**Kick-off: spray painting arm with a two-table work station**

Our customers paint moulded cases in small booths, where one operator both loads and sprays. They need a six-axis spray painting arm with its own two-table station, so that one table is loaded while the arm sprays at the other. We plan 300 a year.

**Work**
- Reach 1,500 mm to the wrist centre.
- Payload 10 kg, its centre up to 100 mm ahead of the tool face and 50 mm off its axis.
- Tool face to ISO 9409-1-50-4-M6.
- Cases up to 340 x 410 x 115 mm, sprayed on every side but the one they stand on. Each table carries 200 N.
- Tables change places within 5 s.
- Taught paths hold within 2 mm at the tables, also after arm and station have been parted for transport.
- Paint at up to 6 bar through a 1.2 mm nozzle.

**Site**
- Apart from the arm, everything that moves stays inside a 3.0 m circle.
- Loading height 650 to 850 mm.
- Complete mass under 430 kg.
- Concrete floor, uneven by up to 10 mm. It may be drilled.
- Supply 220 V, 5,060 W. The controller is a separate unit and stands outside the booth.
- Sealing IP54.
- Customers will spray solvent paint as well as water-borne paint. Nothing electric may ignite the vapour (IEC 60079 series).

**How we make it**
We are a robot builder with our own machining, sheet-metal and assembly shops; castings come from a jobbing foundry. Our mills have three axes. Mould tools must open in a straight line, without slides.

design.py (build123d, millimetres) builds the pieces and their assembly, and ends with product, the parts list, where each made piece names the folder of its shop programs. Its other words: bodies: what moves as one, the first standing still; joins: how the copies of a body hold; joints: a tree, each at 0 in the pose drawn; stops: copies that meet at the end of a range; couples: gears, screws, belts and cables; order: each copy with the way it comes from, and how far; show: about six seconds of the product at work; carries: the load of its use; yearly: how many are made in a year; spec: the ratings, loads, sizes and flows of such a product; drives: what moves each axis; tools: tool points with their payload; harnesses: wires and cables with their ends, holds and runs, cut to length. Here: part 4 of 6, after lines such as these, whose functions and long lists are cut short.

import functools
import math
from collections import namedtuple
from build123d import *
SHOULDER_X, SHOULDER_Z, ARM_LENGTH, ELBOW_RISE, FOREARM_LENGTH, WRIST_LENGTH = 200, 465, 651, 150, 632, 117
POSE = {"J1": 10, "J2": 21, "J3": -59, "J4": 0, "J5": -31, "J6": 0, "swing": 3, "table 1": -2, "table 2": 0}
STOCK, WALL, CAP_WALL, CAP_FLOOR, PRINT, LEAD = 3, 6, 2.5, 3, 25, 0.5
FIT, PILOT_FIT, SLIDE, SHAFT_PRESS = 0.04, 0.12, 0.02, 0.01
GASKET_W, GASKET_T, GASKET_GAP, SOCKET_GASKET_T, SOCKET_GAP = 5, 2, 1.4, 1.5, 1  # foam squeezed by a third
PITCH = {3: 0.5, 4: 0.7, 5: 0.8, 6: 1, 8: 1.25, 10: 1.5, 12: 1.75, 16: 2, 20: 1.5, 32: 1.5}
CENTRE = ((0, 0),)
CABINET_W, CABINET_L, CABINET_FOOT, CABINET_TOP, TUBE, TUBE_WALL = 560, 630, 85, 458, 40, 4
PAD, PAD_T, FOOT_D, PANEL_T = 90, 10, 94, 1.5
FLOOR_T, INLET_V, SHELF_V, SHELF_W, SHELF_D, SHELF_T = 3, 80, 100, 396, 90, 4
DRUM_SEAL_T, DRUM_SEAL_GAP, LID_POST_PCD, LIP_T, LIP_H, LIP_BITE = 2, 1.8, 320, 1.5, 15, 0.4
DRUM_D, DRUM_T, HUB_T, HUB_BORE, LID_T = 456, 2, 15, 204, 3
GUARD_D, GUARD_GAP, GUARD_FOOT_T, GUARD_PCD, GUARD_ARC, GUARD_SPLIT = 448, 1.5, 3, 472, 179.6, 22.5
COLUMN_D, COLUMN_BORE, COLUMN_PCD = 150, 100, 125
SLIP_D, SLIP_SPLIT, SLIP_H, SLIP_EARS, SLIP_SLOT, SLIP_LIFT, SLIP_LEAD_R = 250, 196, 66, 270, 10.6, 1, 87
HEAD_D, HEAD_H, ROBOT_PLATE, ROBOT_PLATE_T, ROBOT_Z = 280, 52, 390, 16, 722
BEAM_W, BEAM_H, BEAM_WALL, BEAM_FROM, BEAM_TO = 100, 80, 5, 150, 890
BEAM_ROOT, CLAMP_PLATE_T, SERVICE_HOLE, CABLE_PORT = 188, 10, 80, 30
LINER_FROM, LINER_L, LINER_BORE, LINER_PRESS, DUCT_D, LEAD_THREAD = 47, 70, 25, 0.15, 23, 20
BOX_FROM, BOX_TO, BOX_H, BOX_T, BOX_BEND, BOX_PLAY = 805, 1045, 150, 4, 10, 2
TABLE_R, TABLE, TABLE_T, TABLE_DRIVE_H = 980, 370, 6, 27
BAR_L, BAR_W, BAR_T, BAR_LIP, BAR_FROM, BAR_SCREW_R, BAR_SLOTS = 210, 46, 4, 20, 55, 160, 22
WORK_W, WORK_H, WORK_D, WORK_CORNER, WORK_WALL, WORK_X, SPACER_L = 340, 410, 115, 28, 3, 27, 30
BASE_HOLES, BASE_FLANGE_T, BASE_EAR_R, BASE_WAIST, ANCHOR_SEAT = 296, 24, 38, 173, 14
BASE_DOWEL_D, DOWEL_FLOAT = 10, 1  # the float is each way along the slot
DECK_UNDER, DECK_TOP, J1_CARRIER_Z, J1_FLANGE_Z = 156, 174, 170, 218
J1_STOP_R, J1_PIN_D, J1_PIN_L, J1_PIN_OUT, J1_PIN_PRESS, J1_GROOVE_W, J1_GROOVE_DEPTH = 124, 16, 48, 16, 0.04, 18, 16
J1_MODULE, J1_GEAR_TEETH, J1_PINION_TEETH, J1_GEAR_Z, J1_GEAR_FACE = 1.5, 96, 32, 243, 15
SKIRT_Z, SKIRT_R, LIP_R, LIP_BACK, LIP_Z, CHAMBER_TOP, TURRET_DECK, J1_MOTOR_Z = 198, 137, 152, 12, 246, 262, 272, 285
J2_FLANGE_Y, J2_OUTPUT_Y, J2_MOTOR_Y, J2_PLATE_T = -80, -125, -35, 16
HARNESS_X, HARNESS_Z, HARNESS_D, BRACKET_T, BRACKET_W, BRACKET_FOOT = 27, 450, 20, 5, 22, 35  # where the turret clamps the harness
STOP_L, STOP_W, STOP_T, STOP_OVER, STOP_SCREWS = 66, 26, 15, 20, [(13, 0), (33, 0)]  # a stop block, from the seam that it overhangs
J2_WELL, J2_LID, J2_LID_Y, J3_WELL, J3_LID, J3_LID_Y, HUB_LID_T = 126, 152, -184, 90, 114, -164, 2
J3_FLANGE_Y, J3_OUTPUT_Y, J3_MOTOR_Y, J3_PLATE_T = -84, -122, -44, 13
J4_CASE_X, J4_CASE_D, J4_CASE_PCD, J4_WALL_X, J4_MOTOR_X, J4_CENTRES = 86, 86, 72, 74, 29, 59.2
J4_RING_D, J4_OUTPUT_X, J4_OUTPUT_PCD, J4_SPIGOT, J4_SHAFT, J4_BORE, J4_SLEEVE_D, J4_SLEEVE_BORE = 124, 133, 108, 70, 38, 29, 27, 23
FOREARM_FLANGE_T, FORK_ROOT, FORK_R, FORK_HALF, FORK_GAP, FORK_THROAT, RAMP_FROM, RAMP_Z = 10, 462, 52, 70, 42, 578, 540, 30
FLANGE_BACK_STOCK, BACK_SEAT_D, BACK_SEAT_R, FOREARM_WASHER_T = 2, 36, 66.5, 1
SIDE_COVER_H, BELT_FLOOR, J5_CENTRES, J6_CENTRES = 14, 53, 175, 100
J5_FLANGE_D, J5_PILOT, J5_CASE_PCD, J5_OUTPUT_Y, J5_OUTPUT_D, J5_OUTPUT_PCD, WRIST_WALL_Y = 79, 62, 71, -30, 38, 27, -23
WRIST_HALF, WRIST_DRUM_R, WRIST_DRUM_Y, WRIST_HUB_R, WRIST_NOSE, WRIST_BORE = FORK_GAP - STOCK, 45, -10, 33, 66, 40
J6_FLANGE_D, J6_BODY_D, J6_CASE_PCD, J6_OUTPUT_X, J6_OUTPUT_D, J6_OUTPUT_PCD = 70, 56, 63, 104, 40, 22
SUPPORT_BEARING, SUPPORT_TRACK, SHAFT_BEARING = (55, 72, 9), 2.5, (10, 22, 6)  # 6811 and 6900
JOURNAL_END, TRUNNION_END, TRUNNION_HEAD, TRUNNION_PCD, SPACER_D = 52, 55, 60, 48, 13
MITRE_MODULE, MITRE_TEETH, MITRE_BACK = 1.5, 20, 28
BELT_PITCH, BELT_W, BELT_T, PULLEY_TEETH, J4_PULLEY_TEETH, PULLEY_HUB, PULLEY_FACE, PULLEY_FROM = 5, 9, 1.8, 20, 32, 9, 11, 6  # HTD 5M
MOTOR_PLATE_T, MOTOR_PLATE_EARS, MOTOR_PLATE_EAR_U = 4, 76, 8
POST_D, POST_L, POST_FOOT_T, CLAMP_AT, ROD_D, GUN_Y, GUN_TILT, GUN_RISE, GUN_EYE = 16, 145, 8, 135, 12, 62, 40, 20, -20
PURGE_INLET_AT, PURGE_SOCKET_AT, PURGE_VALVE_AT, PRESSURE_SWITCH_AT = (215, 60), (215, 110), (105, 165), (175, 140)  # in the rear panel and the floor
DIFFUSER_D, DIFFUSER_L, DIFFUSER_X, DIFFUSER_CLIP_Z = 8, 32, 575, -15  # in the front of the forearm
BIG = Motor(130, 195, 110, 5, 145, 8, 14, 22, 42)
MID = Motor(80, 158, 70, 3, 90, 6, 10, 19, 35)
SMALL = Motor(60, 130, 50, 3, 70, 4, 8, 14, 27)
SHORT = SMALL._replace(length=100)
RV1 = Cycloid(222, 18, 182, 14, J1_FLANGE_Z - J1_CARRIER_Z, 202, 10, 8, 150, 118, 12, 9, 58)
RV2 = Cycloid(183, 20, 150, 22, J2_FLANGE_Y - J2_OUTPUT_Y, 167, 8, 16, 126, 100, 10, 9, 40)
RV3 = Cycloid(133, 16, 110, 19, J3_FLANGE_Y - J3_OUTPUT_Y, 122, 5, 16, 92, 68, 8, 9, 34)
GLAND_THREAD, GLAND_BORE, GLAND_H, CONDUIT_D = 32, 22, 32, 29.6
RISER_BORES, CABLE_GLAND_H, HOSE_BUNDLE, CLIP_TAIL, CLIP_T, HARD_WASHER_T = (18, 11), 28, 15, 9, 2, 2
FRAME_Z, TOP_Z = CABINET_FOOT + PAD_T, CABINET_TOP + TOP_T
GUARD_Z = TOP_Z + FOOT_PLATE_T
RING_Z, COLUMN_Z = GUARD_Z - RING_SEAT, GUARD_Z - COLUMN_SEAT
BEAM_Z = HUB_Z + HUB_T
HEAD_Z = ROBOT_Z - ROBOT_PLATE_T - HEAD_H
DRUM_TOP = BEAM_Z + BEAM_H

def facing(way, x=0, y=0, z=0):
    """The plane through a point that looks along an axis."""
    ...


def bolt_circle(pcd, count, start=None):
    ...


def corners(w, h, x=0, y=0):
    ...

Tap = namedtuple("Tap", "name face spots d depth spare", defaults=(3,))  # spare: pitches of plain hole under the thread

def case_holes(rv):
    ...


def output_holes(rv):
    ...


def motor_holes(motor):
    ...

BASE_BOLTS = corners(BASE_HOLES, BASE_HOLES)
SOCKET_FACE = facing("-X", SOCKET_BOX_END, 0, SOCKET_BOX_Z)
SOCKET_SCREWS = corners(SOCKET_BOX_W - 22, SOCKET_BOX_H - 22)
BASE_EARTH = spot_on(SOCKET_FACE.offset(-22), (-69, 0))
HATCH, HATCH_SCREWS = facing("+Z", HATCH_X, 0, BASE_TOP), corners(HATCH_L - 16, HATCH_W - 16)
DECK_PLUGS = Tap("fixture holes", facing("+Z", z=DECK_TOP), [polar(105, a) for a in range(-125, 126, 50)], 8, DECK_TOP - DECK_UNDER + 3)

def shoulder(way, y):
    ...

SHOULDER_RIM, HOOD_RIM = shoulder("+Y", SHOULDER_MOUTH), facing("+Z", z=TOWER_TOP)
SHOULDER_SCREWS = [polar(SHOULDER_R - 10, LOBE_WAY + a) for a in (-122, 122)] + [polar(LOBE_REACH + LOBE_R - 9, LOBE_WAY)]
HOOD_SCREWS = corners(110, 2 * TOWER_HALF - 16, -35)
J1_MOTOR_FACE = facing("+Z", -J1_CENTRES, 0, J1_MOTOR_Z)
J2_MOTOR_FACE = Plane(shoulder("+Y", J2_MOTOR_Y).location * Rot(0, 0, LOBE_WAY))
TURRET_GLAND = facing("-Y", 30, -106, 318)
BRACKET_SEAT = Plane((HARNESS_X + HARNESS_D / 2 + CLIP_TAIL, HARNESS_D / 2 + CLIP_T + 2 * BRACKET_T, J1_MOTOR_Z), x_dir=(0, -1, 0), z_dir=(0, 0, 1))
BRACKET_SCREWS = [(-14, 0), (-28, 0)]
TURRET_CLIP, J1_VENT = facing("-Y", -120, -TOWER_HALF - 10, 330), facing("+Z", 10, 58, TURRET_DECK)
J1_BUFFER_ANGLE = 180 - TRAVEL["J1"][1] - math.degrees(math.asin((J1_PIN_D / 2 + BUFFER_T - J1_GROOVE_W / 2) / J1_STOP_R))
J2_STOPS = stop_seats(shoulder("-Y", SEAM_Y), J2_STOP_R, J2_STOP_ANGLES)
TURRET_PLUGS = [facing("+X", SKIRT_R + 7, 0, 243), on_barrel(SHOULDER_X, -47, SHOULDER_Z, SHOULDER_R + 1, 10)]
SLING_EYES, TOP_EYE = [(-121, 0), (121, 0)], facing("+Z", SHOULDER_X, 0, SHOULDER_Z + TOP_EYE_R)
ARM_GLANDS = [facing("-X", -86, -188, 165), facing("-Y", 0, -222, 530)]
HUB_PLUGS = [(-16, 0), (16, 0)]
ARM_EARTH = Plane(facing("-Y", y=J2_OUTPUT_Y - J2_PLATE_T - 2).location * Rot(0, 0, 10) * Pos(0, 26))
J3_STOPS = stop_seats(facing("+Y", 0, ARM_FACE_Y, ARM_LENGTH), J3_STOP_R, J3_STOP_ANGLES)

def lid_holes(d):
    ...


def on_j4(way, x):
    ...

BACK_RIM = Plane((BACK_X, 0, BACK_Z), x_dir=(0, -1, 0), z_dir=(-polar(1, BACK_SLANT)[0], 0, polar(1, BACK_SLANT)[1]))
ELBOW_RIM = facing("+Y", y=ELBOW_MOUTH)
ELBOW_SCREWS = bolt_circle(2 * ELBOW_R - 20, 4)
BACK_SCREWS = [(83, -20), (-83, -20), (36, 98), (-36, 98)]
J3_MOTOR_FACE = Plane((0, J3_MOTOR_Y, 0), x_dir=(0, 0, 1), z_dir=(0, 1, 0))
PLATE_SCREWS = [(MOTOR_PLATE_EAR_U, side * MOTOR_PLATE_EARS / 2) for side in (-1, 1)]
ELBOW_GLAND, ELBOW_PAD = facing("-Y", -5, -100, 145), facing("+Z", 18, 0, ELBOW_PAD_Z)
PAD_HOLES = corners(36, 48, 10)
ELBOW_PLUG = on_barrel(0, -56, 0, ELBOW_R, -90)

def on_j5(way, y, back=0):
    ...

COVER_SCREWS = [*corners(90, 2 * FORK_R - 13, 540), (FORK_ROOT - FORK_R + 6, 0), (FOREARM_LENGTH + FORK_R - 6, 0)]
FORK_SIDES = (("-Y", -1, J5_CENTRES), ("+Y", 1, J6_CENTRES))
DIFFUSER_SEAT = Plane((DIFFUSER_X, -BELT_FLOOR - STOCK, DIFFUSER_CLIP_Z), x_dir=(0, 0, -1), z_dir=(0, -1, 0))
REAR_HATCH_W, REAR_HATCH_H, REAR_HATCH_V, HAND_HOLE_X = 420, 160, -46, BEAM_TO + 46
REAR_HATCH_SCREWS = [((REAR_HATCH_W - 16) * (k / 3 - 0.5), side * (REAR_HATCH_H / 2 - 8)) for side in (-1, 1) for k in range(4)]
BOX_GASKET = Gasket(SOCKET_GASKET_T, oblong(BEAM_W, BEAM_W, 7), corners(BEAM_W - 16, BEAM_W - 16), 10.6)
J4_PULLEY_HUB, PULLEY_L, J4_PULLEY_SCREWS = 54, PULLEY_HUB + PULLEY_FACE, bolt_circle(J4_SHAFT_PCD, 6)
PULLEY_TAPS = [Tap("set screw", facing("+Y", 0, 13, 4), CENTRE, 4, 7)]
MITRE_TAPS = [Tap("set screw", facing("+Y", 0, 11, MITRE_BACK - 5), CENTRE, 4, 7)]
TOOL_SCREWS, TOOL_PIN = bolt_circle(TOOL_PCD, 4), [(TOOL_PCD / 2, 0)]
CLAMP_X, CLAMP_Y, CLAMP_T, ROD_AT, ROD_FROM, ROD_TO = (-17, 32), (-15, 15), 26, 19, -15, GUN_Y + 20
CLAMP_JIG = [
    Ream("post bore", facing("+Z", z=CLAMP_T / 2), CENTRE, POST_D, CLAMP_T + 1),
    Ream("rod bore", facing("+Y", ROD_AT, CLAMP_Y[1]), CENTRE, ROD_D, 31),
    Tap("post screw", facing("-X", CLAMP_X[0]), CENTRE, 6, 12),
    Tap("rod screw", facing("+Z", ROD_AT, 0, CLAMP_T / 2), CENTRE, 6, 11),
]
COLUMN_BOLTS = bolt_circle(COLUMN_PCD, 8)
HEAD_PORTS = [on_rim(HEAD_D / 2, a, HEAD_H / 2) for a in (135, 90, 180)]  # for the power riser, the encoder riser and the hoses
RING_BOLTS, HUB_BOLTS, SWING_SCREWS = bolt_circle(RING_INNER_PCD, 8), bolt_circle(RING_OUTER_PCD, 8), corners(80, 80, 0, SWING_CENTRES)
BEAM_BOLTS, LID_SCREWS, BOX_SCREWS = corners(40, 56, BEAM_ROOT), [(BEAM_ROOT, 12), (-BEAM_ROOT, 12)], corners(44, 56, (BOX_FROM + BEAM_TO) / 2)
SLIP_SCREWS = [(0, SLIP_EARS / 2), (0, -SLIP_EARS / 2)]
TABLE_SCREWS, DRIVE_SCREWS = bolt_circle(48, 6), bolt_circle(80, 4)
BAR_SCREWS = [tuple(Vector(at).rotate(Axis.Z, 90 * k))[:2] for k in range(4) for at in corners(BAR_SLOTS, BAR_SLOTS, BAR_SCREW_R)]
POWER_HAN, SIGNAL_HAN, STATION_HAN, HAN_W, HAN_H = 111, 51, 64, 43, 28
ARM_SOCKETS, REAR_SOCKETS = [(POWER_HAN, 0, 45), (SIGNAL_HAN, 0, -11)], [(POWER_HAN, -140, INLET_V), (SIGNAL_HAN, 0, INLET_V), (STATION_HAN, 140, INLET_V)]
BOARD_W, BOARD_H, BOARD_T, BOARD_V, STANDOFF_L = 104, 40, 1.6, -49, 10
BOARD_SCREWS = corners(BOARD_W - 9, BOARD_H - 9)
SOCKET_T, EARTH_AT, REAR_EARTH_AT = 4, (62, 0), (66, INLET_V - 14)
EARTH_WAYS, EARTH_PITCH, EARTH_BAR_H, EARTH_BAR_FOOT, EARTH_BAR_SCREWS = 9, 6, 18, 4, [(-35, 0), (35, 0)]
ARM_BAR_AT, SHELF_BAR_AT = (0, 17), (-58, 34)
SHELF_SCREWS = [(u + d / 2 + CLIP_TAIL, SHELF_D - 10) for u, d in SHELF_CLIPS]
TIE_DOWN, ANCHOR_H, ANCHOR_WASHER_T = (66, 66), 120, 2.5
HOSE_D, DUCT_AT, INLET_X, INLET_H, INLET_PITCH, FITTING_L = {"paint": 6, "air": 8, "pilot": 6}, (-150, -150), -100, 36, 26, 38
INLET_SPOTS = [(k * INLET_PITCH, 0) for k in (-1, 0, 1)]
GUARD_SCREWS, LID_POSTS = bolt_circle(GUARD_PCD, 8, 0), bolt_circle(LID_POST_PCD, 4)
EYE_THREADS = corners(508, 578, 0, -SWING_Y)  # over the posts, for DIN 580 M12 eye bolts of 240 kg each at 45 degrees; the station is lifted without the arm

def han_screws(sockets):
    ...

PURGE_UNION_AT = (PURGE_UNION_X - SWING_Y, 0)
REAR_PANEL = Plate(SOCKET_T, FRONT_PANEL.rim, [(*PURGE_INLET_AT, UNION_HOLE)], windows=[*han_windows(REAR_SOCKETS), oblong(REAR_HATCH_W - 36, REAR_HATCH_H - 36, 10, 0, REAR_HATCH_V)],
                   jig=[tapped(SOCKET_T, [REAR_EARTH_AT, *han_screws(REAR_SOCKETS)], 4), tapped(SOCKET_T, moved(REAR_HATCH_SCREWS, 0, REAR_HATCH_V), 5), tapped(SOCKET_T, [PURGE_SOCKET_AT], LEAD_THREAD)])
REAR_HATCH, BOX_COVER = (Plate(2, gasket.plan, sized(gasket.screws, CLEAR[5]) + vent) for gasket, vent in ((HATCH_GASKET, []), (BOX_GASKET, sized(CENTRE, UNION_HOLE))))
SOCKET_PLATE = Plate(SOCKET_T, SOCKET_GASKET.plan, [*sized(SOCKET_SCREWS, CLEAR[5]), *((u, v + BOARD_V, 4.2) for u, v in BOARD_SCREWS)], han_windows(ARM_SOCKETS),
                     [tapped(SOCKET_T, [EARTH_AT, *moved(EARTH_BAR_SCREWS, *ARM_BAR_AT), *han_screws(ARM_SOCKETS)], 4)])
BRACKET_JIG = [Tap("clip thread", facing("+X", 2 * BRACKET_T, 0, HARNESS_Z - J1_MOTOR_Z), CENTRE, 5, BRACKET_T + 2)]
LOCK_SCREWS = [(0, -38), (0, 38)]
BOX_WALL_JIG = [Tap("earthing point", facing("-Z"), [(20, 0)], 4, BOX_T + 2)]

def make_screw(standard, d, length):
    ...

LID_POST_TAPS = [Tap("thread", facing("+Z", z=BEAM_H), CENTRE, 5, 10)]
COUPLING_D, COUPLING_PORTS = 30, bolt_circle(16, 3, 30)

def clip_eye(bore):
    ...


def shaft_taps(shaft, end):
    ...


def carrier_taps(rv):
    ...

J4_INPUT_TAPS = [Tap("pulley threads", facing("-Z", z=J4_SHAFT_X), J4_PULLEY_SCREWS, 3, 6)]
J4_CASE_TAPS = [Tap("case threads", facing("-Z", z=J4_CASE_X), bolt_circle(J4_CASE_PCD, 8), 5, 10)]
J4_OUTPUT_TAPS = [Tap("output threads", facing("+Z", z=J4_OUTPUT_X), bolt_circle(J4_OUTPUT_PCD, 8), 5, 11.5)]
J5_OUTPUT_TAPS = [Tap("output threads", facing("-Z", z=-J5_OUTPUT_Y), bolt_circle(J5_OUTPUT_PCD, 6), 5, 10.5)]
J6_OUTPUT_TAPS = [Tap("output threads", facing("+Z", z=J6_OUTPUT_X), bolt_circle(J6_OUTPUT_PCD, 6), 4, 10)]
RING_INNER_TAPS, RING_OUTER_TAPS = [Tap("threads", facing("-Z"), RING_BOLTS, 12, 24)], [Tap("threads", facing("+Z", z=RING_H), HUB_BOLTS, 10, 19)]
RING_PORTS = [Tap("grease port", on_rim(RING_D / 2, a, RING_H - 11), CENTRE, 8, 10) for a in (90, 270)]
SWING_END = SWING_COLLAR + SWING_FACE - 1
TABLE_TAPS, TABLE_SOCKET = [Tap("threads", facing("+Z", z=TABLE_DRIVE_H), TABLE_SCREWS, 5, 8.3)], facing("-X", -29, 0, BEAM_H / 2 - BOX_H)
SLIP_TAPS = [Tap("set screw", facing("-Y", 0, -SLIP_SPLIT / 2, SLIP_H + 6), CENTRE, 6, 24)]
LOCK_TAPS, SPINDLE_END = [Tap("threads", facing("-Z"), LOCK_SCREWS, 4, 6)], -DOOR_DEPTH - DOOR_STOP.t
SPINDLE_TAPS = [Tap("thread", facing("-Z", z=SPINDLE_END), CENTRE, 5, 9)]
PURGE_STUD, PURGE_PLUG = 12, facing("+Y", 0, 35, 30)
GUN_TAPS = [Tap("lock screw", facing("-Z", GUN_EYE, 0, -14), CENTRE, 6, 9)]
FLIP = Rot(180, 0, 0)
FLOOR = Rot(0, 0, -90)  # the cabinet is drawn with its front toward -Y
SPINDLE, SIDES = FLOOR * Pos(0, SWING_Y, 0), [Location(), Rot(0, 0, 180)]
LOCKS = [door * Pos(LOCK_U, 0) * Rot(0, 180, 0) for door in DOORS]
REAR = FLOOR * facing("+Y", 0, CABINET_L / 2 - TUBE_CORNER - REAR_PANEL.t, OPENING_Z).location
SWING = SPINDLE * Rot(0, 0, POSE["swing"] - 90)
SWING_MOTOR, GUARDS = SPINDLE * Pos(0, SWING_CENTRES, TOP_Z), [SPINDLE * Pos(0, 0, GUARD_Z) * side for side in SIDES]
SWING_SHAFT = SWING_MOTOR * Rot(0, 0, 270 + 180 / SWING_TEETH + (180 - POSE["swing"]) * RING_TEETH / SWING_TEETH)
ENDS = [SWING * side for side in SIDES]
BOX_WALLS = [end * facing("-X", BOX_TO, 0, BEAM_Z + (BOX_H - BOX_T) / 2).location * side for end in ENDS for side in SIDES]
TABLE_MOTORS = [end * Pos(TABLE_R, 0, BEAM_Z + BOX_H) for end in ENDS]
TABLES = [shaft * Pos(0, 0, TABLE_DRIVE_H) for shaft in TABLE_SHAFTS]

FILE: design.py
BASE = FLOOR * Pos(0, 0, ROBOT_Z) * Rot(0, 0, -90)
TURRET = BASE * Rot(0, 0, POSE["J1"])
ARM = TURRET * Pos(SHOULDER_X, 0, SHOULDER_Z) * Rot(0, -POSE["J2"], 0)
ELBOW = ARM * Pos(0, 0, ARM_LENGTH) * Rot(0, -POSE["J3"], 0)
FOREARM = ELBOW * Pos(0, 0, ELBOW_RISE) * Rot(POSE["J4"], 0, 0)
WRIST = FOREARM * Pos(FOREARM_LENGTH, 0, 0) * Rot(0, -POSE["J5"], 0)

SOCKETS = BASE * SOCKET_FACE.offset(SOCKET_GAP).location
SOCKET_PLACES = [panel * Pos(u, v, SOCKET_T) * Rot(0, 0, 180 * (size == POWER_HAN)) for panel, sockets in ((SOCKETS, ARM_SOCKETS), (REAR, REAR_SOCKETS)) for size, u, v in sockets]
SOCKET_NAMES = [("Power", 1), ("Signal", 1), ("Power", 2), ("Signal", 2), ("Socket", 1)]
EARTHS = [*(panel * Pos(*at) * Rot(0, 180, turn) for panel, at, turn in ((SOCKETS, EARTH_AT, 0), (REAR, REAR_EARTH_AT, 135))), BASE * BASE_EARTH.location, ARM * ARM_EARTH.location]
BASE_LID = BASE * HATCH.offset(SOCKET_GAP + PANEL_T).location
CLIPS = [BASE_LID * Pos(*HATCH_SCREWS[3]), TURRET * TURRET_CLIP.location * Rot(0, 0, 90)]
STOP_BLOCKS = [link * seat.location for link, seats in ((TURRET, J2_STOPS), (ARM, J3_STOPS)) for seat in seats]
HANDED_BLOCKS = [seat * (Pos(0, 0, STOP_T) * FLIP if over else Location()) for seat, over in zip(STOP_BLOCKS, (True, False, False, True))]  # each turns its buffer to the lug
J1_BUFFERS = [TURRET * Rot(0, 0, side * J1_BUFFER_ANGLE) * Pos(J1_STOP_R, 0, SKIRT_Z + J1_GROOVE_DEPTH - STOP_T) * Rot(0, 0, 90 - 90 * side) for side in (1, -1)]
BRACKET = TURRET * BRACKET_SEAT.location
HARNESS_CLIP, COUPLING_CLIP = BRACKET * BRACKET_JIG[0].face.location * Rot(0, 0, 180), ELBOW * ELBOW_PAD.location * Pos(*PAD_HOLES[3]) * Rot(0, 0, -90)
COUPLING = COUPLING_CLIP * clip_eye(COUPLING_D).location
UNIONS = {name: COUPLING * Pos(*at) for name, at in zip(HOSE_D, COUPLING_PORTS)}
INLET = FLOOR * facing("+Y", INLET_X, (CABINET_L - TUBE) / 2, FRAME_Z - INLET_H / 2).location
INLETS = {name: INLET * Pos(*at, SHELF_T) for name, at in zip(HOSE_D, INLET_SPOTS)}
SHELF, HATCH_AT = REAR * facing("+Y", y=SHELF_V).location, REAR * Pos(0, REAR_HATCH_V, SOCKET_T)
CABLE_CLIPS = [SHELF * Pos(*at) * Rot(0, 180, 0) for at in SHELF_SCREWS]
EARTH_BARS = [plate * Pos(*at) * FLIP for plate, at in ((SOCKETS, ARM_BAR_AT), (SHELF, SHELF_BAR_AT))]
DUCT_GLAND, LEAD_GLAND = FLOOR * Pos(*DUCT_AT, FRAME_Z + FLOOR_T), SPINDLE * Pos(0, SLIP_LEAD_R, CABINET_TOP) * FLIP
HAND_HOLES = [end * Pos(HAND_HOLE_X, 0, BEAM_Z - BOX_T) * FLIP for end in ENDS]
PURGE_INLET, PURGE_SOCKET = (REAR * Pos(*at, REAR_PANEL.t) for at in (PURGE_INLET_AT, PURGE_SOCKET_AT))
PURGE_VALVE, PRESSURE_SWITCH = (FLOOR * Pos(*at, FRAME_Z + FLOOR_T) for at in (PURGE_VALVE_AT, PRESSURE_SWITCH_AT))
PURGE_UNION, BOX_VENTS = BASE * Pos(*PURGE_UNION_AT), [hole * Pos(0, 0, SOCKET_GAP + BOX_COVER.t) for hole in HAND_HOLES]
DIFFUSER_CLIP = FOREARM * DIFFUSER_SEAT.location
DIFFUSER = DIFFUSER_CLIP * clip_eye(DIFFUSER_D).location
BOARD = SOCKETS * Pos(0, BOARD_V, SOCKET_PLATE.t - STANDOFF_L) * FLIP
J1_REDUCER, J1_CARRIER = (link * facing("-Z", z=J1_FLANGE_Z).location for link in (TURRET, BASE))
J2_REDUCER, J2_CARRIER = TURRET * shoulder("-Y", J2_FLANGE_Y).location, ARM * facing("-Y", y=J2_FLANGE_Y).location
J3_REDUCER, J3_CARRIER = ELBOW * facing("-Y", y=J3_FLANGE_Y).location, ARM * facing("-Y", 0, J3_FLANGE_Y, ARM_LENGTH).location
J4_REDUCER, J4_RING = ELBOW * on_j4("+X", 0).location, FOREARM * facing("+X").location
J5_REDUCER, J5_HUB, CROSS = FOREARM * on_j5("-Y", 0).location, WRIST * facing("-Y").location, WRIST * facing("+Y").location
J6_REDUCER = WRIST * facing("+X").location
J6_SHAFT, J6_HUB = J6_REDUCER * Rot(0, 0, 180 / MITRE_TEETH), J6_REDUCER * Rot(0, 0, POSE["J6"])
J1_MOTOR, J2_MOTOR, J3_MOTOR = (link * face.location * FLIP for link, face in ((TURRET, J1_MOTOR_FACE), (TURRET, J2_MOTOR_FACE), (ELBOW, J3_MOTOR_FACE)))
J1_SHAFT = J1_MOTOR * Rot(0, 0, 180 / J1_PINION_TEETH)
J4_MOTOR = ELBOW * facing("+X", J4_MOTOR_X, 0, ELBOW_RISE - J4_CENTRES).location
J5_MOTOR, J6_MOTOR = (FOREARM * on_j5(way, side * BELT_FLOOR, centres).location for way, side, centres in FORK_SIDES)
MOTOR_PLATES = [J4_MOTOR * Rot(0, 0, 90), J5_MOTOR, J6_MOTOR]
PULLEYS = [*(motor * Pos(0, 0, PULLEY_FROM) for motor in (J4_MOTOR, J5_MOTOR, J6_MOTOR)), *(shaft * Pos(0, 0, BELT_FLOOR + PULLEY_FROM) for shaft in (J5_REDUCER, CROSS))]
J4_WHEEL, BELT = J4_REDUCER * Pos(0, 0, J4_MOTOR_X + PULLEY_FROM + PULLEY_HUB + PULLEY_L) * FLIP, Pos(0, 0, PULLEY_FROM + PULLEY_HUB + 1)
J2_GEAR_END, J3_GEAR_END = 80, 68
SHAFT_BEARINGS = [CROSS * Pos(0, 0, z) for z in (MITRE_BACK, TRUNNION_END - SHAFT_BEARING[2])]
HUB_LIDS = [ARM * facing("-Y", 0, y, z).location for y, z in ((J2_LID_Y, 0), (J3_LID_Y, ARM_LENGTH))]
SIDE_COVERS = [FOREARM * facing(way, y=side * (FORK_HALF + GASKET_GAP)).location for way, side, _ in FORK_SIDES]
HOOD_AT, SHOULDER_CAP_AT, ELBOW_CAP_AT, BACK_COVER_AT = (link * rim.offset(GASKET_GAP).location for link, rim in ((TURRET, HOOD_RIM), (TURRET, SHOULDER_RIM), (ELBOW, ELBOW_RIM), (ELBOW, BACK_RIM)))
UNDER_COVER, HEAD_GLANDS = Pos(0, 0, -GASKET_GAP), [SPINDLE * Pos(0, 0, HEAD_Z) * face.location for face in HEAD_PORTS]
GLANDS = [link * face.location for link, face in ((TURRET, TURRET_GLAND), (ARM, ARM_GLANDS[0]), (ARM, ARM_GLANDS[1]), (ELBOW, ELBOW_GLAND))]
NIPPLES = [*(TURRET * face.location for face in TURRET_PLUGS), ELBOW * ELBOW_PLUG.location, *(SWING * Pos(0, 0, RING_Z) * port.face.location for port in RING_PORTS)]
TOOL = J6_HUB * Pos(0, 0, WRIST_LENGTH)
CLAMP = TOOL * Pos(0, 0, CLAMP_AT) * Rot(0, 0, -90)
GUN = CLAMP * Pos(ROD_AT, GUN_Y, 0) * Rot(0, -90 - GUN_TILT, 0) * Pos(-GUN_EYE, 0)


def spots(frames, points=CENTRE, z=0, under=False):
    """Places on one or several frames; under: they look along -Z."""
    return [frame * Pos(u, v, z) * (FLIP if under else Location()) for frame in (frames if isinstance(frames, list) else [frames]) for u, v in points]


def radial(frame, tap, out):
    """The place of a screw that stands so far out of a side hole's mouth."""
    return frame * tap.face.offset(out).location


# ================================================================ screws: standard, size, length, places, and the bodies that carry them in equal shares
# Cap screws are class 12.9. Screws on what turns, and all set screws, go in with thread locker; plugs with thread sealant.
Screws = namedtuple("Screws", "standard d length places bodies")
CAP, BUTTON, GRUB = "ISO4762", "ISO7380", "ISO4026"

SCREWS = {name: Screws(*row[:4], row[4:]) for name, row in {
    "Lock screw": (BUTTON, 4, 6, spots(LOCKS, LOCK_SCREWS, -PANEL_T, True), "door 1", "door 2"),
    "Cam screw": (CAP, 5, 10, spots(LOCKS, CENTRE, SPINDLE_END - 3, True), "lock 1", "lock 2"),
    "Ring bolt": (CAP, 12, 45, spots(SPINDLE, RING_BOLTS, CABINET_TOP, True), "station"),
    "Column bolt": (CAP, 12, 50, spots(SPINDLE, COLUMN_BOLTS, CABINET_TOP, True), "station"),
    "Swing motor screw": (CAP, 8, 20, spots(SWING_MOTOR, corners(80, 80), -10, True), "station"),
    "Pinion screw": (CAP, 6, 16, [SWING_SHAFT * Pos(0, 0, SWING_END + 4), J1_SHAFT * Pos(0, 0, BIG.reach + 4)], "swing shaft", "J1 rotor"),
    "Hub bolt": (CAP, 10, 30, spots(SWING, HUB_BOLTS, BEAM_Z), "beam"),
    "Guard screw": (BUTTON, 5, 10, spots(SPINDLE, GUARD_SCREWS, GUARD_Z + GUARD_FOOT_T), "station"),
    "Top plate screw": (GRUB, 12, 12, spots(SPINDLE, EYE_THREADS, TOP_Z), "station"),  # they plug the threads for lifting eyes
    "Box earth screw": (BUTTON, 4, 6, spots(BOX_WALLS, BOX_WALL_JIG[0].spots, 0, True), "beam"),
    "Slip ring screw": (CAP, 6, 12, spots(SWING, SLIP_SCREWS, BEAM_Z), "beam"),
    "Slip ring set screw": (GRUB, 6, 20, [radial(SPINDLE * Pos(0, 0, BEAM_Z), SLIP_TAPS[0], (COLUMN_D - SLIP_SPLIT) / 2 + 20)], "station"),
    "Beam bolt": (CAP, 10, 30, spots(ENDS, BEAM_BOLTS, BEAM_Z + BEAM_WALL + CLAMP_PLATE_T), "beam"),
    "Box screw": (CAP, 6, 16, spots(ENDS, BOX_SCREWS, BEAM_Z - BOX_T, True), "beam"),
    "Table motor screw": (CAP, 4, 10, spots(TABLE_MOTORS, DRIVE_SCREWS, 6), "beam"),
    "Drum lid screw": (BUTTON, 5, 10, spots(ENDS, LID_SCREWS + LID_POSTS[:2], DRUM_TOP + DRUM_SEAL_GAP + LID_T), "beam"),
    "Box cover screw": (BUTTON, 5, 8, spots(HAND_HOLES, BOX_GASKET.screws, SOCKET_GAP + BOX_COVER.t), "beam"),
    "Hatch screw": (BUTTON, 5, 8, spots(HATCH_AT, REAR_HATCH_SCREWS, SOCKET_GAP + REAR_HATCH.t), "station"),
    "Shelf screw": (CAP, 5, 8, spots(CABLE_CLIPS, z=CLIP_T), "station"),
    "Earth bar screw": (CAP, 4, 8, spots(EARTH_BARS, EARTH_BAR_SCREWS, EARTH_BAR_FOOT), "station"),
    "Bracket screw": (CAP, 6, 16, spots(BRACKET, BRACKET_SCREWS, BRACKET_T), "turret"),
    "Harness clip screw": (CAP, 5, 8, spots(HARNESS_CLIP, z=CLIP_T), "turret"),
    "Coupling clip screw": (CAP, 6, 10, spots(COUPLING_CLIP, z=CLIP_T), "elbow"),
    "Diffuser clip screw": (CAP, 5, 10, spots(DIFFUSER_CLIP, z=CLIP_T), "forearm"),
    "Eye plug": (GRUB, 12, 12, spots(TURRET * TOP_EYE.location), "turret"),
    "Table screw": (BUTTON, 5, 12, spots(TABLES, TABLE_SCREWS, TABLE_T), "table 1", "table 2"),
    "Bar screw": (CAP, 5, 16, spots(TABLES, BAR_SCREWS, TABLE_T + WORK_WALL + BAR_T), "table 1", "table 2"),
    "Head bolt": (CAP, 12, 90, spots(SPINDLE, COLUMN_BOLTS, ROBOT_Z), "station"),
    "Anchor bolt": (CAP, 16, 30, spots(BASE, BASE_BOLTS, ANCHOR_SEAT), "station"),
    "J1 case screw": (CAP, RV1.screw, 35, spots(J1_REDUCER, case_holes(RV1), RV1.flange), "turret"),
    "J1 carrier screw": (CAP, RV1.out_screw, 30, spots(BASE, output_holes(RV1), DECK_UNDER + 2, True), "station"),
    "J1 motor screw": (CAP, BIG.screw, 25, spots(J1_MOTOR, motor_holes(BIG), -BIG.flange, True), "turret"),
    "J2 case screw": (CAP, RV2.screw, 35, spots(J2_REDUCER, case_holes(RV2), RV2.flange), "turret"),
    "J2 carrier screw": (CAP, RV2.out_screw, 30, spots(J2_CARRIER, output_holes(RV2), RV2.front + J2_PLATE_T + HARD_WASHER_T), "lower arm"),
    "J2 gear screw": (CAP, 6, 50, spots(J2_MOTOR, z=J2_GEAR_END), "J2 rotor"),
    "J2 motor screw": (CAP, BIG.screw, 25, spots(J2_MOTOR, motor_holes(BIG), -BIG.flange, True), "turret"),
    "J3 case screw": (CAP, RV3.screw, 25, spots(J3_REDUCER, case_holes(RV3), RV3.flange), "elbow"),
    "J3 carrier screw": (CAP, RV3.out_screw, 25, spots(J3_CARRIER, output_holes(RV3), RV3.front + J3_PLATE_T + HARD_WASHER_T), "lower arm"),
    "J3 gear screw": (CAP, 6, 45, spots(J3_MOTOR, z=J3_GEAR_END), "J3 rotor"),
    "J3 motor screw": (CAP, MID.screw, 20, spots(J3_MOTOR, motor_holes(MID), -MID.flange, True), "elbow"),
    "J4 case screw": (CAP, 5, 20, spots(J4_REDUCER, bolt_circle(J4_CASE_PCD, 8), J4_WALL_X, True), "elbow"),
    "Forearm screw": (CAP, 5, 20, spots(J4_RING, bolt_circle(J4_OUTPUT_PCD, 8), J4_OUTPUT_X + FOREARM_FLANGE_T + FOREARM_WASHER_T), "forearm"),
    "Small motor screw": (CAP, SMALL.screw, 12, spots(MOTOR_PLATES, motor_holes(SMALL), -SMALL.flange, True), "elbow", "forearm", "forearm"),
    "Motor plate screw": (CAP, 5, 12, spots(MOTOR_PLATES[0], PLATE_SCREWS, 0, True) + spots(MOTOR_PLATES[1:], PLATE_SCREWS, MOTOR_PLATE_T), "elbow", "forearm", "forearm"),
    "Pulley screw": (GRUB, 4, 6, [radial(pulley, PULLEY_TAPS[0], -FIT / 2) for pulley in PULLEYS], "J4 rotor", "J5 rotor", "J6 rotor", "J5 input", "cross shaft"),
    "J4 pulley screw": (CAP, 3, 8, spots(J4_WHEEL, J4_PULLEY_SCREWS, PULLEY_L), "J4 input"),
    "Mitre screw": (GRUB, 4, 6, [radial(shaft, MITRE_TAPS[0], -FIT / 2) for shaft in (CROSS, J6_SHAFT)], "cross shaft", "J6 input"),
    "J5 case screw": (CAP, 4, 12, spots(J5_REDUCER, bolt_circle(J5_CASE_PCD, 8), BELT_FLOOR + 5), "forearm"),
    "J5 output screw": (CAP, 5, 16, spots(J5_HUB, bolt_circle(J5_OUTPUT_PCD, 6), -WRIST_WALL_Y, True), "wrist"),
    "Trunnion screw": (CAP, 3, 25, spots(CROSS, bolt_circle(TRUNNION_PCD, 6), TRUNNION_END), "wrist"),
    "J6 case screw": (CAP, 3, 12, spots(J6_REDUCER, bolt_circle(J6_CASE_PCD, 8), WRIST_NOSE + 5), "wrist"),
    "Flange screw": (CAP, 4, 12, spots(TOOL, bolt_circle(J6_OUTPUT_PCD, 6), -9), "tool"),
    "Post screw": (CAP, 6, 16, spots(TOOL, TOOL_SCREWS, POST_FOOT_T), "tool"),
    "Clamp screw": (CAP, 6, 12, [radial(CLAMP, CLAMP_JIG[2], POST_D / 2 + 12 + CLAMP_X[0]), radial(CLAMP, CLAMP_JIG[3], (ROD_D - CLAMP_T) / 2 + 12), radial(GUN, GUN_TAPS[0], ROD_D / 2 - 2)], "tool"),
    "J2 stop screw": (BUTTON, 10, 25, spots(STOP_BLOCKS[:2], STOP_SCREWS, STOP_T), "turret"),
    "J3 stop screw": (BUTTON, 10, 30, spots(STOP_BLOCKS[2:], STOP_SCREWS, STOP_T), "lower arm"),
    "Pad screw": (CAP, 6, 8, spots(ELBOW * ELBOW_PAD.location, PAD_HOLES[:3]), "elbow"),
    "Base lid screw": (BUTTON, 5, 10, spots(BASE_LID, HATCH_SCREWS[:3]), "station"),
    "Clip screw": (BUTTON, 5, 10, spots(CLIPS, z=CLIP_T), "station", "turret"),
    "Hood screw": (CAP, 4, 10, spots(HOOD_AT, HOOD_SCREWS, CAP_FLOOR), "turret"),
    "Shoulder cap screw": (CAP, 4, 10, spots(SHOULDER_CAP_AT, SHOULDER_SCREWS, CAP_FLOOR), "turret"),
    "Elbow cap screw": (CAP, 4, 10, spots(ELBOW_CAP_AT, ELBOW_SCREWS, CAP_FLOOR), "elbow"),
    "Back cover screw": (CAP, 4, 10, spots(BACK_COVER_AT, BACK_SCREWS, CAP_FLOOR), "elbow"),
    "Side cover screw": (CAP, 3, 10, spots(SIDE_COVERS, COVER_SCREWS, CAP_FLOOR), "forearm"),
    "Deck plug": (GRUB, 8, 8, spots(BASE, DECK_PLUGS.spots, DECK_TOP), "station"),
    "Outlet plug": (GRUB, 8, 8, spots(TURRET * J1_VENT.location), "turret"),
    "Hub plug": (GRUB, 8, 8, spots(J2_CARRIER, HUB_PLUGS, RV2.front + J2_PLATE_T + 2) + spots(J3_CARRIER, HUB_PLUGS, RV3.front + J3_PLATE_T + 2), "lower arm"),
    "Hub lid screw": (BUTTON, 4, 8, spots(HUB_LIDS[0], lid_holes(J2_LID), HUB_LID_T) + spots(HUB_LIDS[1], lid_holes(J3_LID), HUB_LID_T), "lower arm"),
    "Socket screw": (CAP, 4, 8, spots(SOCKETS, han_screws(ARM_SOCKETS), SOCKET_T + 4) + spots(REAR, han_screws(REAR_SOCKETS), SOCKET_T + 4), "station"),
    "Earth screw": (CAP, 4, 6, spots(EARTHS, z=1), "station", "station", "station", "lower arm"),
    "Board screw": (CAP, 3, 6, spots(BOARD, BOARD_SCREWS, BOARD_T), "station"),
    "Socket plate screw": (CAP, 5, 12, spots(SOCKETS, SOCKET_SCREWS, SOCKET_PLATE.t), "station"),
}.items()}


def screws(name):
    return copies(make_screw(*SCREWS[name][:3]), SCREWS[name].places)


def copies(piece, places):
    return [place * piece for place in places]


def point(frame, x=0, y=0, z=0):
    return [round(v, 3) for v in (frame * Pos(x, y, z)).position]


def heading(frame, x=0, y=0, z=1):
    return [round(v, 6) for v in ((frame * Pos(x, y, z)).position - frame.position).normalized()]


# ================================================================ parts list
RED, DARK, WHITE, BLACK = "#980c36 paint", "#3a393f paint", "white paint", "black paint"
STEEL, SHEET, IRON, CAST_ALU, ALU, RUBBER = "mild steel S235", "steel DC01", "ductile iron", "aluminium A356", "aluminium 6061-T6", "rubber NBR"


def made(material, finish, *names):
    return {name: {"folder": name.lower().replace(" ", "_"), "material": material, "finish": finish} for name in names}


def threads(taps):
    return [{"male": False, "d": tap.d, "pitch": PITCH[tap.d], "from": point(tap.face.location, *at), "to": point(tap.face.location, *at, -tap.depth)} for tap in taps for at in tap.spots]


def stud(d, start, end):
    return [{"male": True, "d": d, "pitch": PITCH[d], "from": [0, 0, start], "to": [0, 0, end]}]


def nut_thread(d, high):
    return threads([Tap("thread", facing("+Z", z=high), CENTRE, d, high)])


def bought(name, parts, material="steel"):
    """One bought unit; parts gives each piece's grams, finish and, if it has any, threads."""
    return {piece: {"bought": name, "material": material, **dict(zip(("grams", "finish", "threads"), row))} for piece, row in parts.items()}


def servo(prefix, motor, rating, grams):
    return bought(f"AC servo motor 220 V {rating}, flange {motor.side}, with shaft seal, 24 V brake and 17-bit absolute encoder", {
        f"{prefix} stator": (round(0.58 * grams), BLACK), f"{prefix} brake": (round(0.16 * grams), "blackened steel"),
        f"{prefix} encoder": (round(0.04 * grams), "black plastic"), f"{prefix} rotor": (round(0.22 * grams), "steel", threads(shaft_taps(motor.shaft, motor.reach)))})


PIECES = {
    **made(IRON, DARK, "Base"),
    **made(IRON, RED, "Turret"),
    **made(CAST_ALU, RED, "Lower arm", "Elbow", "Forearm", "Wrist body"),
    **made("PP ESD", "#26272b plastic", "Motor hood", "Shoulder cap", "Elbow cap", "Back cover", "Side cover"),  # proof against thinners; their collars lead static charge into bare seats on the earthed castings
    **made(SHEET, RED, "J2 hub lid", "J3 hub lid"),
    **made(STEEL, WHITE, "Foot pad", "Corner post", "Long rail", "Short rail", "Door stop", "Rear panel", "Cabinet floor", "Cable shelf", "Inlet plate", "Work plate", "Bar spacer"),
    **made("structural steel S355", WHITE, "Slotted bar"),
    **made(SHEET, WHITE, "Front panel", "Door", "Rear hatch"),
    **made(SHEET, BLACK, "Box cover"),
    **made(STEEL, "#6b6e73 paint", "Top plate"),
    **made(STEEL, BLACK, "Foot plate", "Guard foot", "Gear guard", "Column", "Swing hub", "Drum", "Drum lid", "Robot plate", "Box floor", "Box wall", "Box top"),
    **made(STEEL, DARK, "Socket plate"),
    **made(SHEET, DARK, "Base lid"),
    **made(STEEL, "zinc steel", "Nut plate", "Clamp plate", "Motor plate", "Harness bracket"),
    **made("structural steel S355", "blackened steel", "Stop block"),
    **made("alloy steel 42CrMo4", "steel", "Stop pin"),
    **made(RUBBER, "black rubber", "Stop buffer", "J1 buffer", "Drum seal"),
    **made("acetal (POM)", "black plastic", "Port liner"),
    **made(ALU, BLACK, "Column head"),
    **made("aluminium 6063-T6", "aluminium", "Beam"),
    **made(ALU, "aluminium", "J4 sleeve", "J4 pulley", "Cross clamp"),
    **made("stainless steel 304", "stainless steel", "Post foot", "Gun post", "Gun rod"),
    **made("case-hardening steel 16MnCr5", "steel", "J1 pinion", "Swing pinion"),
    **made("steel C45", "blackened steel", "Trunnion", "Cross shaft", "Bearing spacer", "Tool flange"),
    **made("steel C45", "steel", "J1 sleeve"),
    **made("foam", "black rubber", "Hood gasket", "Shoulder gasket", "Elbow gasket", "Back gasket", "Side gasket", "Socket gasket", "Lid gasket", "Hatch gasket", "Box gasket"),
    **made("FR4", "green", "Encoder board"),
    **servo("Big", BIG, "2 kW, 6.4 N m", 8200),
    **servo("J3", MID, "1 kW, 3.2 N m", 3600),
    **servo("J4", SMALL, "400 W, 1.27 N m", 1700),
    **servo("Wrist", SHORT, "200 W, 0.64 N m", 1300),
    **bought("hollow cycloidal reducer, 50C size, 32.5:1, with centre gear, main bearings and seal", {"J1 case": (6400, "blackened steel"), "J1 carrier": (8200, "steel", threads(carrier_taps(RV1))), "J1 centre gear": (1800, "steel")}),
    **bought("cycloidal reducer, 60N size, 121:1, with input gear, main bearings and seal", {"J2 case": (3500, "blackened steel"), "J2 carrier": (5400, "steel", threads(carrier_taps(RV2))), "J2 input gear": (300, "steel")}),
    **bought("cycloidal reducer, 25N size, 81:1, with input gear, main bearings and seal", {"J3 case": (1500, "blackened steel"), "J3 carrier": (2300, "steel", threads(carrier_taps(RV3))), "J3 input gear": (190, "steel")}),
    **bought("high-torque hollow-shaft strain wave reducer, size 25, 50:1, with crossed-roller bearing and seals", {"J4 case": (1100, "blackened steel", threads(J4_CASE_TAPS)), "J4 output": (750, "grey paint", threads(J4_OUTPUT_TAPS)), "J4 input": (400, "steel", threads(J4_INPUT_TAPS))}),
    **bought("high-torque strain wave reducer, size 17, 80:1, with input shaft, crossed-roller bearing and seals", {"J5 case": (380, "blackened steel"), "J5 output": (190, "steel", threads(J5_OUTPUT_TAPS)), "J5 input": (110, "steel")}),
    **bought("high-torque strain wave reducer, size 14, 80:1, with input shaft, crossed-roller bearing and seals", {"J6 case": (480, "blackened steel"), "J6 output": (190, "blackened steel", threads(J6_OUTPUT_TAPS)), "J6 input": (130, "steel")}),
    **bought("timing pulley HTD 5M, 20 teeth, flanged, bore 14 with keyway", {"Pulley": (30, "aluminium", threads(PULLEY_TAPS))}, "aluminium"),
    **bought("timing pulley HTD 5M, 20 teeth, no flanges, bore 14 with keyway", {"Driven pulley": (26, "aluminium", threads(PULLEY_TAPS))}, "aluminium"),
    **bought("timing belt HTD 250-5M-9", {"J4 belt": (9, "black rubber")}, "rubber"),
    **bought("timing belt HTD 450-5M-9", {"J5 belt": (16, "black rubber")}, "rubber"),
    **bought("timing belt HTD 300-5M-9", {"J6 belt": (11, "black rubber")}, "rubber"),
    **bought("hardened mitre gear, module 1.5, 20 teeth, bore 10 with keyway", {"Mitre gear": (50, "steel", threads(MITRE_TAPS))}),
    **bought("sealed ball bearing 6811-2RS, 55 x 72 x 9", {"Support inner ring": (30, "steel"), "Support outer ring": (53, "steel")}),
    "Shaft inner ring": {"bought": "BEARING 6900"},  # the sealed kind, 2RS
    "Shaft outer ring": {"bought": "BEARING 6900"},
    **bought("radial shaft seal 48 x 62 x 8, NBR", {"J1 seal": (16, "black rubber")}, "rubber NBR"),
    **bought("parallel key DIN 6885 A 6 x 6 x 22", {"Key": (6, "steel")}),
    **bought("parallel key DIN 6885 A 6 x 6 x 32", {"Swing key": (9, "steel")}),
    **bought("parallel key DIN 6885 A 5 x 5 x 16", {"Pulley key": (3, "steel")}),
    **bought("parallel key DIN 6885 A 3 x 3 x 10", {"Mitre key": (0.7, "steel")}),
    **bought("hardened washer 10.5 x 18 x 2", {"J2 washer": (2.6, "blackened steel")}),
    **bought("hardened washer 8.4 x 15 x 2", {"J3 washer": (1.9, "blackened steel")}),
    **bought("cable gland M32 x 1.5 for 15 to 21", {"Power gland": (24, "black plastic", stud(GLAND_THREAD, 0, -10))}, "PA6"),

    **bought("cable gland M32 x 1.5 with a reducing seal for 9 to 13", {"Signal gland": (30, "black plastic", stud(GLAND_THREAD, 0, -10))}, "PA6"),
    **bought("gland M32 x 1.5 with an insert for one hose of 8 and two of 6", {"Hose gland": (30, "black plastic", stud(GLAND_THREAD, 0, -10))}, "PA6"),  # drawn with one bore
    **bought("rubber-lined clip DIN 3016, 15 across", {"Hose clip": (6, "zinc steel")}),
    **bought("rubber-lined clip DIN 3016, 20 across", {"Harness clip": (9, "zinc steel")}),
    **bought("rubber-lined clip DIN 3016, 30 across", {"Coupling clip": (13, "blackened steel")}),
    **bought("rubber-lined clip DIN 3016, 12 across", {"Cable clip": (5, "zinc steel")}),
    **bought("EMC clamp that grips the jacket and, all round, the bared screen, 18 across", {"Power clamp": (12, "zinc steel")}),
    **bought("EMC clamp that grips the jacket and, all round, the bared screen, 11 across", {"Signal clamp": (7, "zinc steel")}),
    **bought("EMC clamp that grips the jacket and, all round, the bared screen, 8 across", {"Motor clamp": (6, "zinc steel")}),
    **bought("brass earth bar, 9 push-in ways of 0.25 to 4 mm2, bonded through its feet", {"Earth bar": (50, "brass")}, "brass"),
    **bought("cable gland M20 x 1.5 for 5 to 9, IP68", {"Lead gland": (10, "black plastic", stud(LEAD_THREAD, 0, -10))}, "PA6"),
    **bought("gland M32 x 1.5 for liquid-tight conduit of bore 17", {"Duct gland": (28, "black plastic", stud(GLAND_THREAD, 0, -10))}, "PA6"),
    **bought("lock nut M32 x 1.5", {"Gland nut": (5, "black plastic", nut_thread(GLAND_THREAD, 7))}, "PA6"),
    **bought("push-in cable bush for a hole of 80", {"Column bush": (28, "black plastic")}, "PA6"),
    **bought("stainless bulkhead union M16 for 6 mm hose", {"Hose inlet": (40, "stainless steel", stud(16, 0, 4 - FITTING_L / 2))}, "stainless steel"),
    **bought("stainless bulkhead union M16 for 8 mm hose", {"Air inlet": (38, "stainless steel", stud(16, 0, 4 - FITTING_L / 2))}, "stainless steel"),
    **bought("stainless lock nut M16", {"Inlet nut": (7, "stainless steel", nut_thread(16, 5))}, "stainless steel"),
    **bought("stainless bulkhead union M16 for 8 mm hose", {"Purge inlet": (38, "stainless steel", stud(16, 0, 4 - FITTING_L / 2))}, "stainless steel"),
    **bought("stainless reducing bulkhead union M16 for hoses of 8 and 4 mm", {"Purge union": (35, "stainless steel", stud(16, 0, 4 - FITTING_L / 2))}, "stainless steel"),
    **bought("sintered bronze diffuser with a push-in port for 4 mm hose", {"Purge diffuser": (8, "brass")}, "brass"),
    **bought("rubber-lined clip DIN 3016, 8 across", {"Diffuser clip": (4, "zinc steel")}),
    **bought("Ex p outlet valve M32 x 1.5, opening at 2 mbar, with spark arrestor and a flow switch for Ex ia circuits that is closed over 30 l/min", {"Purge valve": (260, "aluminium", stud(GLAND_THREAD, 0, -PURGE_STUD))}, "aluminium"),
    **bought("differential pressure switch M16 for Ex ia circuits, closed over 1 mbar", {"Pressure switch": (160, "aluminium", stud(16, 0, -PURGE_STUD))}, "aluminium"),
    **bought("panel connector M12, 4 pins with solder cups, thread M20 x 1.5, IP67, marked blue for Ex ia circuits", {"Purge socket": (25, "chrome", stud(LEAD_THREAD, 0, -PURGE_STUD))}, "brass"),
    **bought("stainless vent plug M16 with a 3 mm orifice and a sintered spark arrestor", {"Box vent": (25, "stainless steel", stud(16, 0, -PURGE_STUD))}, "stainless steel"),
    **bought("three-way hose coupling with stainless passages, for one hose of 8 and two of 6", {"Hose coupling": (70, "black plastic")}, "acetal (POM)"),
    **bought("self-adhesive hollow D seal 14 x 23, joined to a ring", {"Door seal": (110, "black rubber")}, "rubber"),
    **bought("self-adhesive lip seal strip 15 x 1.5, cut to length", {"Guard seal": (22, "black rubber")}, "rubber"),
    **bought("bead of polyurethane seam sealant, 260 long", {"Drum bead": (2, "black rubber")}, "rubber"),
    **bought("bead of polyurethane seam sealant, 270 long", {"Box bead": (3, "black rubber")}, "rubber"),
    **bought("bonded anchor rod M12 x 230, class 8.8, with resin capsule", {"Floor anchor": (105, "zinc steel", stud(12, ANCHOR_H, 0))}),
    **bought("hardened washer 5.3 x 10 x 1", {"Forearm washer": (0.4, "zinc steel")}),
    **bought("shaft end washer 6.6 x 30 x 3", {"End washer": (16, "blackened steel")}),
    **bought("serrated lock washer DIN 6798 A 4.3", {"Earth lock washer": (0.3, "zinc steel")}),
    **bought("conduit gland M32 x 1.5, sealed on the conduit, with an open strain relief that passes air", {"Conduit gland": (25, "black plastic", stud(GLAND_THREAD, 0, -10))}, "PA6"),
    **bought("hexagon spacer M5 x 80 with stud", {"Lid post": (50, "zinc steel", stud(5, 0, -8) + threads(LID_POST_TAPS))}),
    **bought("grease nipple M8, taper thread", {"Grease nipple": (6, "zinc steel", stud(8, 0, -7))}),
    **bought("heavy-duty bulkhead inlet, size 10 B, 42 crimp pins and leading PE, 250 V 10 A, IP65, tool-released lever", {"Socket housing": (70, "grey paint"), "Socket lever": (20, "zinc steel"), "Socket insert": (70, "grey plastic")}, "aluminium"),
    **bought("heavy-duty bulkhead inlet, size 24 B, modular, 9 crimp pins of 40 A and 33 of 10 A, 250 V, leading PE with two terminals, IP65, tool-released lever", {"Power housing": (120, "grey paint"), "Power lever": (30, "zinc steel"), "Power insert": (170, "grey plastic")}, "aluminium"),
    **bought("heavy-duty bulkhead inlet, size 6 B, 24 gilt crimp pins and leading PE, IP65, tool-released lever", {"Signal housing": (57, "grey paint"), "Signal lever": (18, "zinc steel"), "Signal insert": (50, "grey plastic")}, "aluminium"),
    **bought("side-entry hood, size 24 B, with modular socket insert, PE frame and EMC gland M32", {"Power hood": (480, "grey paint")}, "aluminium"),
    **bought("side-entry hood, size 6 B, with 24-way socket insert, PE frame and EMC gland M20", {"Signal hood": (190, "grey paint")}, "aluminium"),
    **bought("four-point slewing ring, bore 200, external gear module 3, 108 teeth, flanks induction hardened to 55 HRC", {"Slewing ring": (9500, "steel", threads(RING_INNER_TAPS)), "Ring gear": (12500, "steel", threads(RING_OUTER_TAPS + RING_PORTS))}),
    **bought("servo gear motor 220 V 750 W with brake, multi-turn absolute encoder and planetary gearbox 40:1, IP65", {"Swing motor": (6500, BLACK), "Swing shaft": (1100, "steel", threads(shaft_taps(BIG.shaft, SWING_END)))}),
    **bought("servo actuator 48 V 100 W with CANopen driver, switched 120 ohm terminator, planetary gearbox 50:1 and an absolute encoder on its output flange, IP65", {"Table motor": (1700, BLACK), "Table output": (500, "steel", threads(TABLE_TAPS))}),
    **bought("through-bore slip ring, bore 150, 6 rings of 10 A, with torque forks and twisted pairs for CAN, IP54", {"Slip ring stator": (2200, "aluminium", threads(SLIP_TAPS)), "Slip ring rotor": (2600, "aluminium")}, "aluminium"),
    **bought("levelling foot M16, class 8.8, 94 across", {"Levelling foot": (520, "chrome", stud(16, 130, 46))}),
    **bought("shoulder screw 5 x 6, M4, class 12.9", {"Door pin": (3, "zinc steel", stud(4, 0, -5))}),
    **bought("nylon spacer 5.2 x 14 x 3", {"Door washer": (1, "white plastic")}, "PA6"),
    **bought("quarter-turn cabinet lock with key-locked handle, detent and cam, IP65", {"Lock case": (110, "chrome", threads(LOCK_TAPS)), "Lock handle": (70, "chrome", threads(SPINDLE_TAPS)), "Lock cam": (20, "zinc steel")}),
    **bought("automatic air spray gun, 1.2 mm nozzle, 400 Nl/min at 3 bar, air-piloted needle, push-in fittings", {"Spray gun": (720, "chrome", threads(GUN_TAPS))}, "stainless steel"),
    "Workpiece": {**bought("moulded case that is to be painted", {"Workpiece": (1200, "#17171c plastic")}, "ABS")["Workpiece"], "prop": True},
    "J1 O-ring": {"bought": "ORING 57x2"},
    "J4 O-ring": {"bought": "ORING 65x2"},
    "Gasket spacer": {"bought": "ISO7089 M5"},
    "Foot nut": {"bought": "ISO4032 M16"},
    "Anchor nut": {"bought": "ISO4032 M12"},
    "Anchor washer": {"bought": "ISO7089 M12"},
    "Base dowel": {"bought": f"ISO2338 {BASE_DOWEL_D}x30"},
    "Tool dowel": {"bought": "ISO2338 6x12"},
    "Standoff": {"bought": f"STANDOFF M3x{STANDOFF_L}"},
    "Grease plug": {"bought": "ISO7380 M8x10"},
    **{name: {"bought": f"{row.standard} M{row.d}x{row.length}"} for name, row in SCREWS.items()},
}
for finish, names in (("blackened steel", ("Bar screw", "Pad screw", "Coupling clip screw", "Anchor bolt", "Base lid screw")),
                      ("zinc steel", ("J2 stop screw", "J3 stop screw", "Forearm screw", "Side cover screw", "Grease plug", "Guard screw", "Top plate screw", "Box earth screw"))):
    for screw_name in names:
        PIECES[screw_name]["finish"] = finish


def each(name, *numbers):
    return [f"{name}-{n}" for n in numbers]


def all_of(name, count):
    return each(name, *range(1, count + 1))


def ones(*names, n=1):
    return [f"{name}-{n}" for name in names]


def motor_case(prefix, n=1):
    return ones(f"{prefix} stator", f"{prefix} brake", f"{prefix} encoder", n=n)


# ================================================================ what moves as one
INLET_COPIES = {"paint": "Hose inlet-1", "air": "Air inlet-1", "pilot": "Hose inlet-2"}
BODIES = {
    "station": ["Base-1"],
    "beam": [*ones("Ring gear", "Swing hub", "Drum", "Slip ring rotor"), *each("Grease nipple", 4, 5), *all_of("Box wall", 4), "Drum seal-1", *all_of("Lid post", 4), *each("Gasket spacer", *range(17, 25)), *each("Inlet nut", 6, 7),
             *(copy for n in (1, 2) for copy in ones("Beam", "Drum lid", "Drum bead", "Clamp plate", "Nut plate", "Box floor", "Box top", "Box bead", "Box gasket", "Box cover", "Box vent", "Table motor", n=n))],
    "swing shaft": ones("Swing shaft", "Swing pinion", "Swing key", "End washer"),
    **{f"table {n}": [*ones("Table output", "Work plate", n=n), *(copy for k in range(4 * n - 3, 4 * n + 1) for copy in ones("Slotted bar", "Bar spacer", n=k))] for n in (1, 2)},
    **{f"door {n}": ones("Door", "Lock case", n=n) for n in (1, 2)},
    **{f"lock {n}": ones("Lock handle", "Lock cam", n=n) for n in (1, 2)},
    "turret": [*ones("Turret", "J1 case", "J1 seal", "J2 case", "Motor hood", "Hood gasket", "Shoulder cap", "Shoulder gasket", "Conduit gland", "Harness bracket", "Harness clip"), "Hose clip-2",
               *all_of("J1 buffer", 2), *each("Stop block", 1, 2), *each("Stop buffer", 1, 2), *motor_case("Big"), *motor_case("Big", 2), *each("Grease nipple", 1, 2)],
    "J1 gear": ["J1 centre gear-1"],
    "J1 rotor": ["Big rotor-1", "J1 pinion-1", "Key-1", "End washer-2"],
    "lower arm": [*ones("Lower arm", "J2 carrier", "J3 carrier", "J2 hub lid", "J3 hub lid"), *each("Conduit gland", 2, 3), *each("Stop block", 3, 4), *each("Stop buffer", 3, 4), "Earth lock washer-4", *all_of("J2 washer", RV2.out_count), *all_of("J3 washer", RV3.out_count)],
    "J2 rotor": ["Big rotor-2", "J2 input gear-1", "Key-2"],
    "elbow": [*ones("Elbow", "J3 case", "J4 case", "Elbow cap", "Elbow gasket", "Back cover", "Back gasket", "Motor plate", "J4 belt"), *motor_case("J3"), *motor_case("J4"), "Conduit gland-4", "Grease nipple-3", "Coupling clip-1", "Hose coupling-1"],
    "J3 rotor": ["J3 rotor-1", "J3 input gear-1", "Key-3"],
    "J4 rotor": ["J4 rotor-1", "Pulley-1", "Pulley key-1"],
    "J4 input": ["J4 input-1", "J4 pulley-1"],
    "forearm": [*ones("Forearm", "J4 output", "J4 sleeve", "J4 O-ring", "J5 case", "J5 belt", "J6 belt", "Support outer ring", "Purge diffuser", "Diffuser clip"), *motor_case("Wrist"), *motor_case("Wrist", 2), *each("Motor plate", 2, 3), *all_of("Side cover", 2), *all_of("Side gasket", 2), *all_of("Forearm washer", 8)],
    "J5 rotor": ["Wrist rotor-1", "Pulley-2", "Pulley key-2"],
    "J5 input": ["J5 input-1", "Driven pulley-1", "Pulley key-4"],
    "wrist": [*ones("Wrist body", "J5 output", "Trunnion", "Support inner ring", "J6 case", "Grease plug"), *all_of("Shaft outer ring", 2)],
    "J6 rotor": ["Wrist rotor-2", "Pulley-3", "Pulley key-3"],
    "cross shaft": ["Cross shaft-1", "Bearing spacer-1", "Driven pulley-2", "Pulley key-5", "Mitre gear-1", "Mitre key-1", *all_of("Shaft inner ring", 2)],
    "J6 input": ["J6 input-1", "Mitre gear-2", "Mitre key-2"],
    "tool": ones("Tool flange", "J6 output", "Tool dowel", "Post foot", "Gun post", "Cross clamp", "Gun rod", "Spray gun"),
}
BODIES["table 1"].append("Workpiece-1")
for screw_name, row in SCREWS.items():
    for index in range(len(row.places)):
        BODIES[row.bodies[index * len(row.bodies) // len(row.places)]].append(f"{screw_name}-{index + 1}")

# MAG fillet welds, TIG on the gun post; top plate, floor, panels, door stops and end boxes are welded tight all round.
WELDS = [
    *((f"Foot pad-{n}", f"Corner post-{n}") for n in range(1, 5)),
    *((f"{rail}-{n}", f"Corner post-{post}") for rail, pairs in (("Long rail", ((1, 2), (3, 4))), ("Short rail", ((2, 3), (4, 1)))) for n in range(1, 5) for post in pairs[(n - 1) // 2]),
    *((panel, f"Short rail-{n}") for panel, rails in (("Rear panel-1", (1, 2)), ("Front panel-1", (3, 4))) for n in rails),
    *(("Top plate-1", f"{rail}-{n}") for rail in ("Long rail", "Short rail") for n in (2, 4)),
    *((f"Door stop-{(n + 1) // 2}", f"{tube}-{n}") for n in range(1, 5) for tube in ("Corner post", "Long rail")),
    *(("Cabinet floor-1", copy) for copy in (*all_of("Foot pad", 4), *each("Long rail", 1, 3), *each("Short rail", 1, 3))),
    ("Cable shelf-1", "Rear panel-1"), ("Inlet plate-1", "Short rail-1"), ("Drum-1", "Swing hub-1"), ("Gun post-1", "Post foot-1"), ("Box wall-1", "Box wall-2"), ("Box wall-3", "Box wall-4"),
    *(ones("Gear guard", "Guard foot", n=n) for n in (1, 2)),
    *((f"Box wall-{n}", f"{plate}-{(n + 1) // 2}") for n in range(1, 5) for plate in ("Box floor", "Box top")),
]
# Seal, dowels and standoffs come with their own oversize, and are drawn at their nominal size
PRESSED = [
    ("J1 seal-1", "Turret-1"), ("Tool dowel-1", "Tool flange-1"), ("Support inner ring-1", "Trunnion-1"), ("Stop pin-1", "Base-1"),
    *((dowel, "Robot plate-1") for dowel in all_of("Base dowel", 2)), *((standoff, "Socket plate-1") for standoff in all_of("Standoff", 4)),
    *((ring, "Cross shaft-1") for ring in all_of("Shaft inner ring", 2)), *((liner, "Column head-1") for liner in all_of("Port liner", 3)), ("Column bush-1", "Foot plate-1"),
]
RETAINED = [(ring, "Trunnion-1") for ring in all_of("Shaft outer ring", 2)]  # with bearing retainer, which sets while they lie free of load
BONDED = [
    *(ones("Stop buffer", "Stop block", n=n) for n in range(1, 5)), *((buffer, "Turret-1") for buffer in all_of("J1 buffer", 2)),
    *(ones(*pair, n=n) for n in (1, 2) for pair in (("Door seal", "Door stop"), ("Guard seal", "Gear guard"), ("Drum bead", "Beam"), ("Box bead", "Beam"))),
]
CLAMPED = [("Workpiece-1", "Slotted bar-1"), ("Hose coupling-1", "Coupling clip-1"), ("Purge diffuser-1", "Diffuser clip-1")]
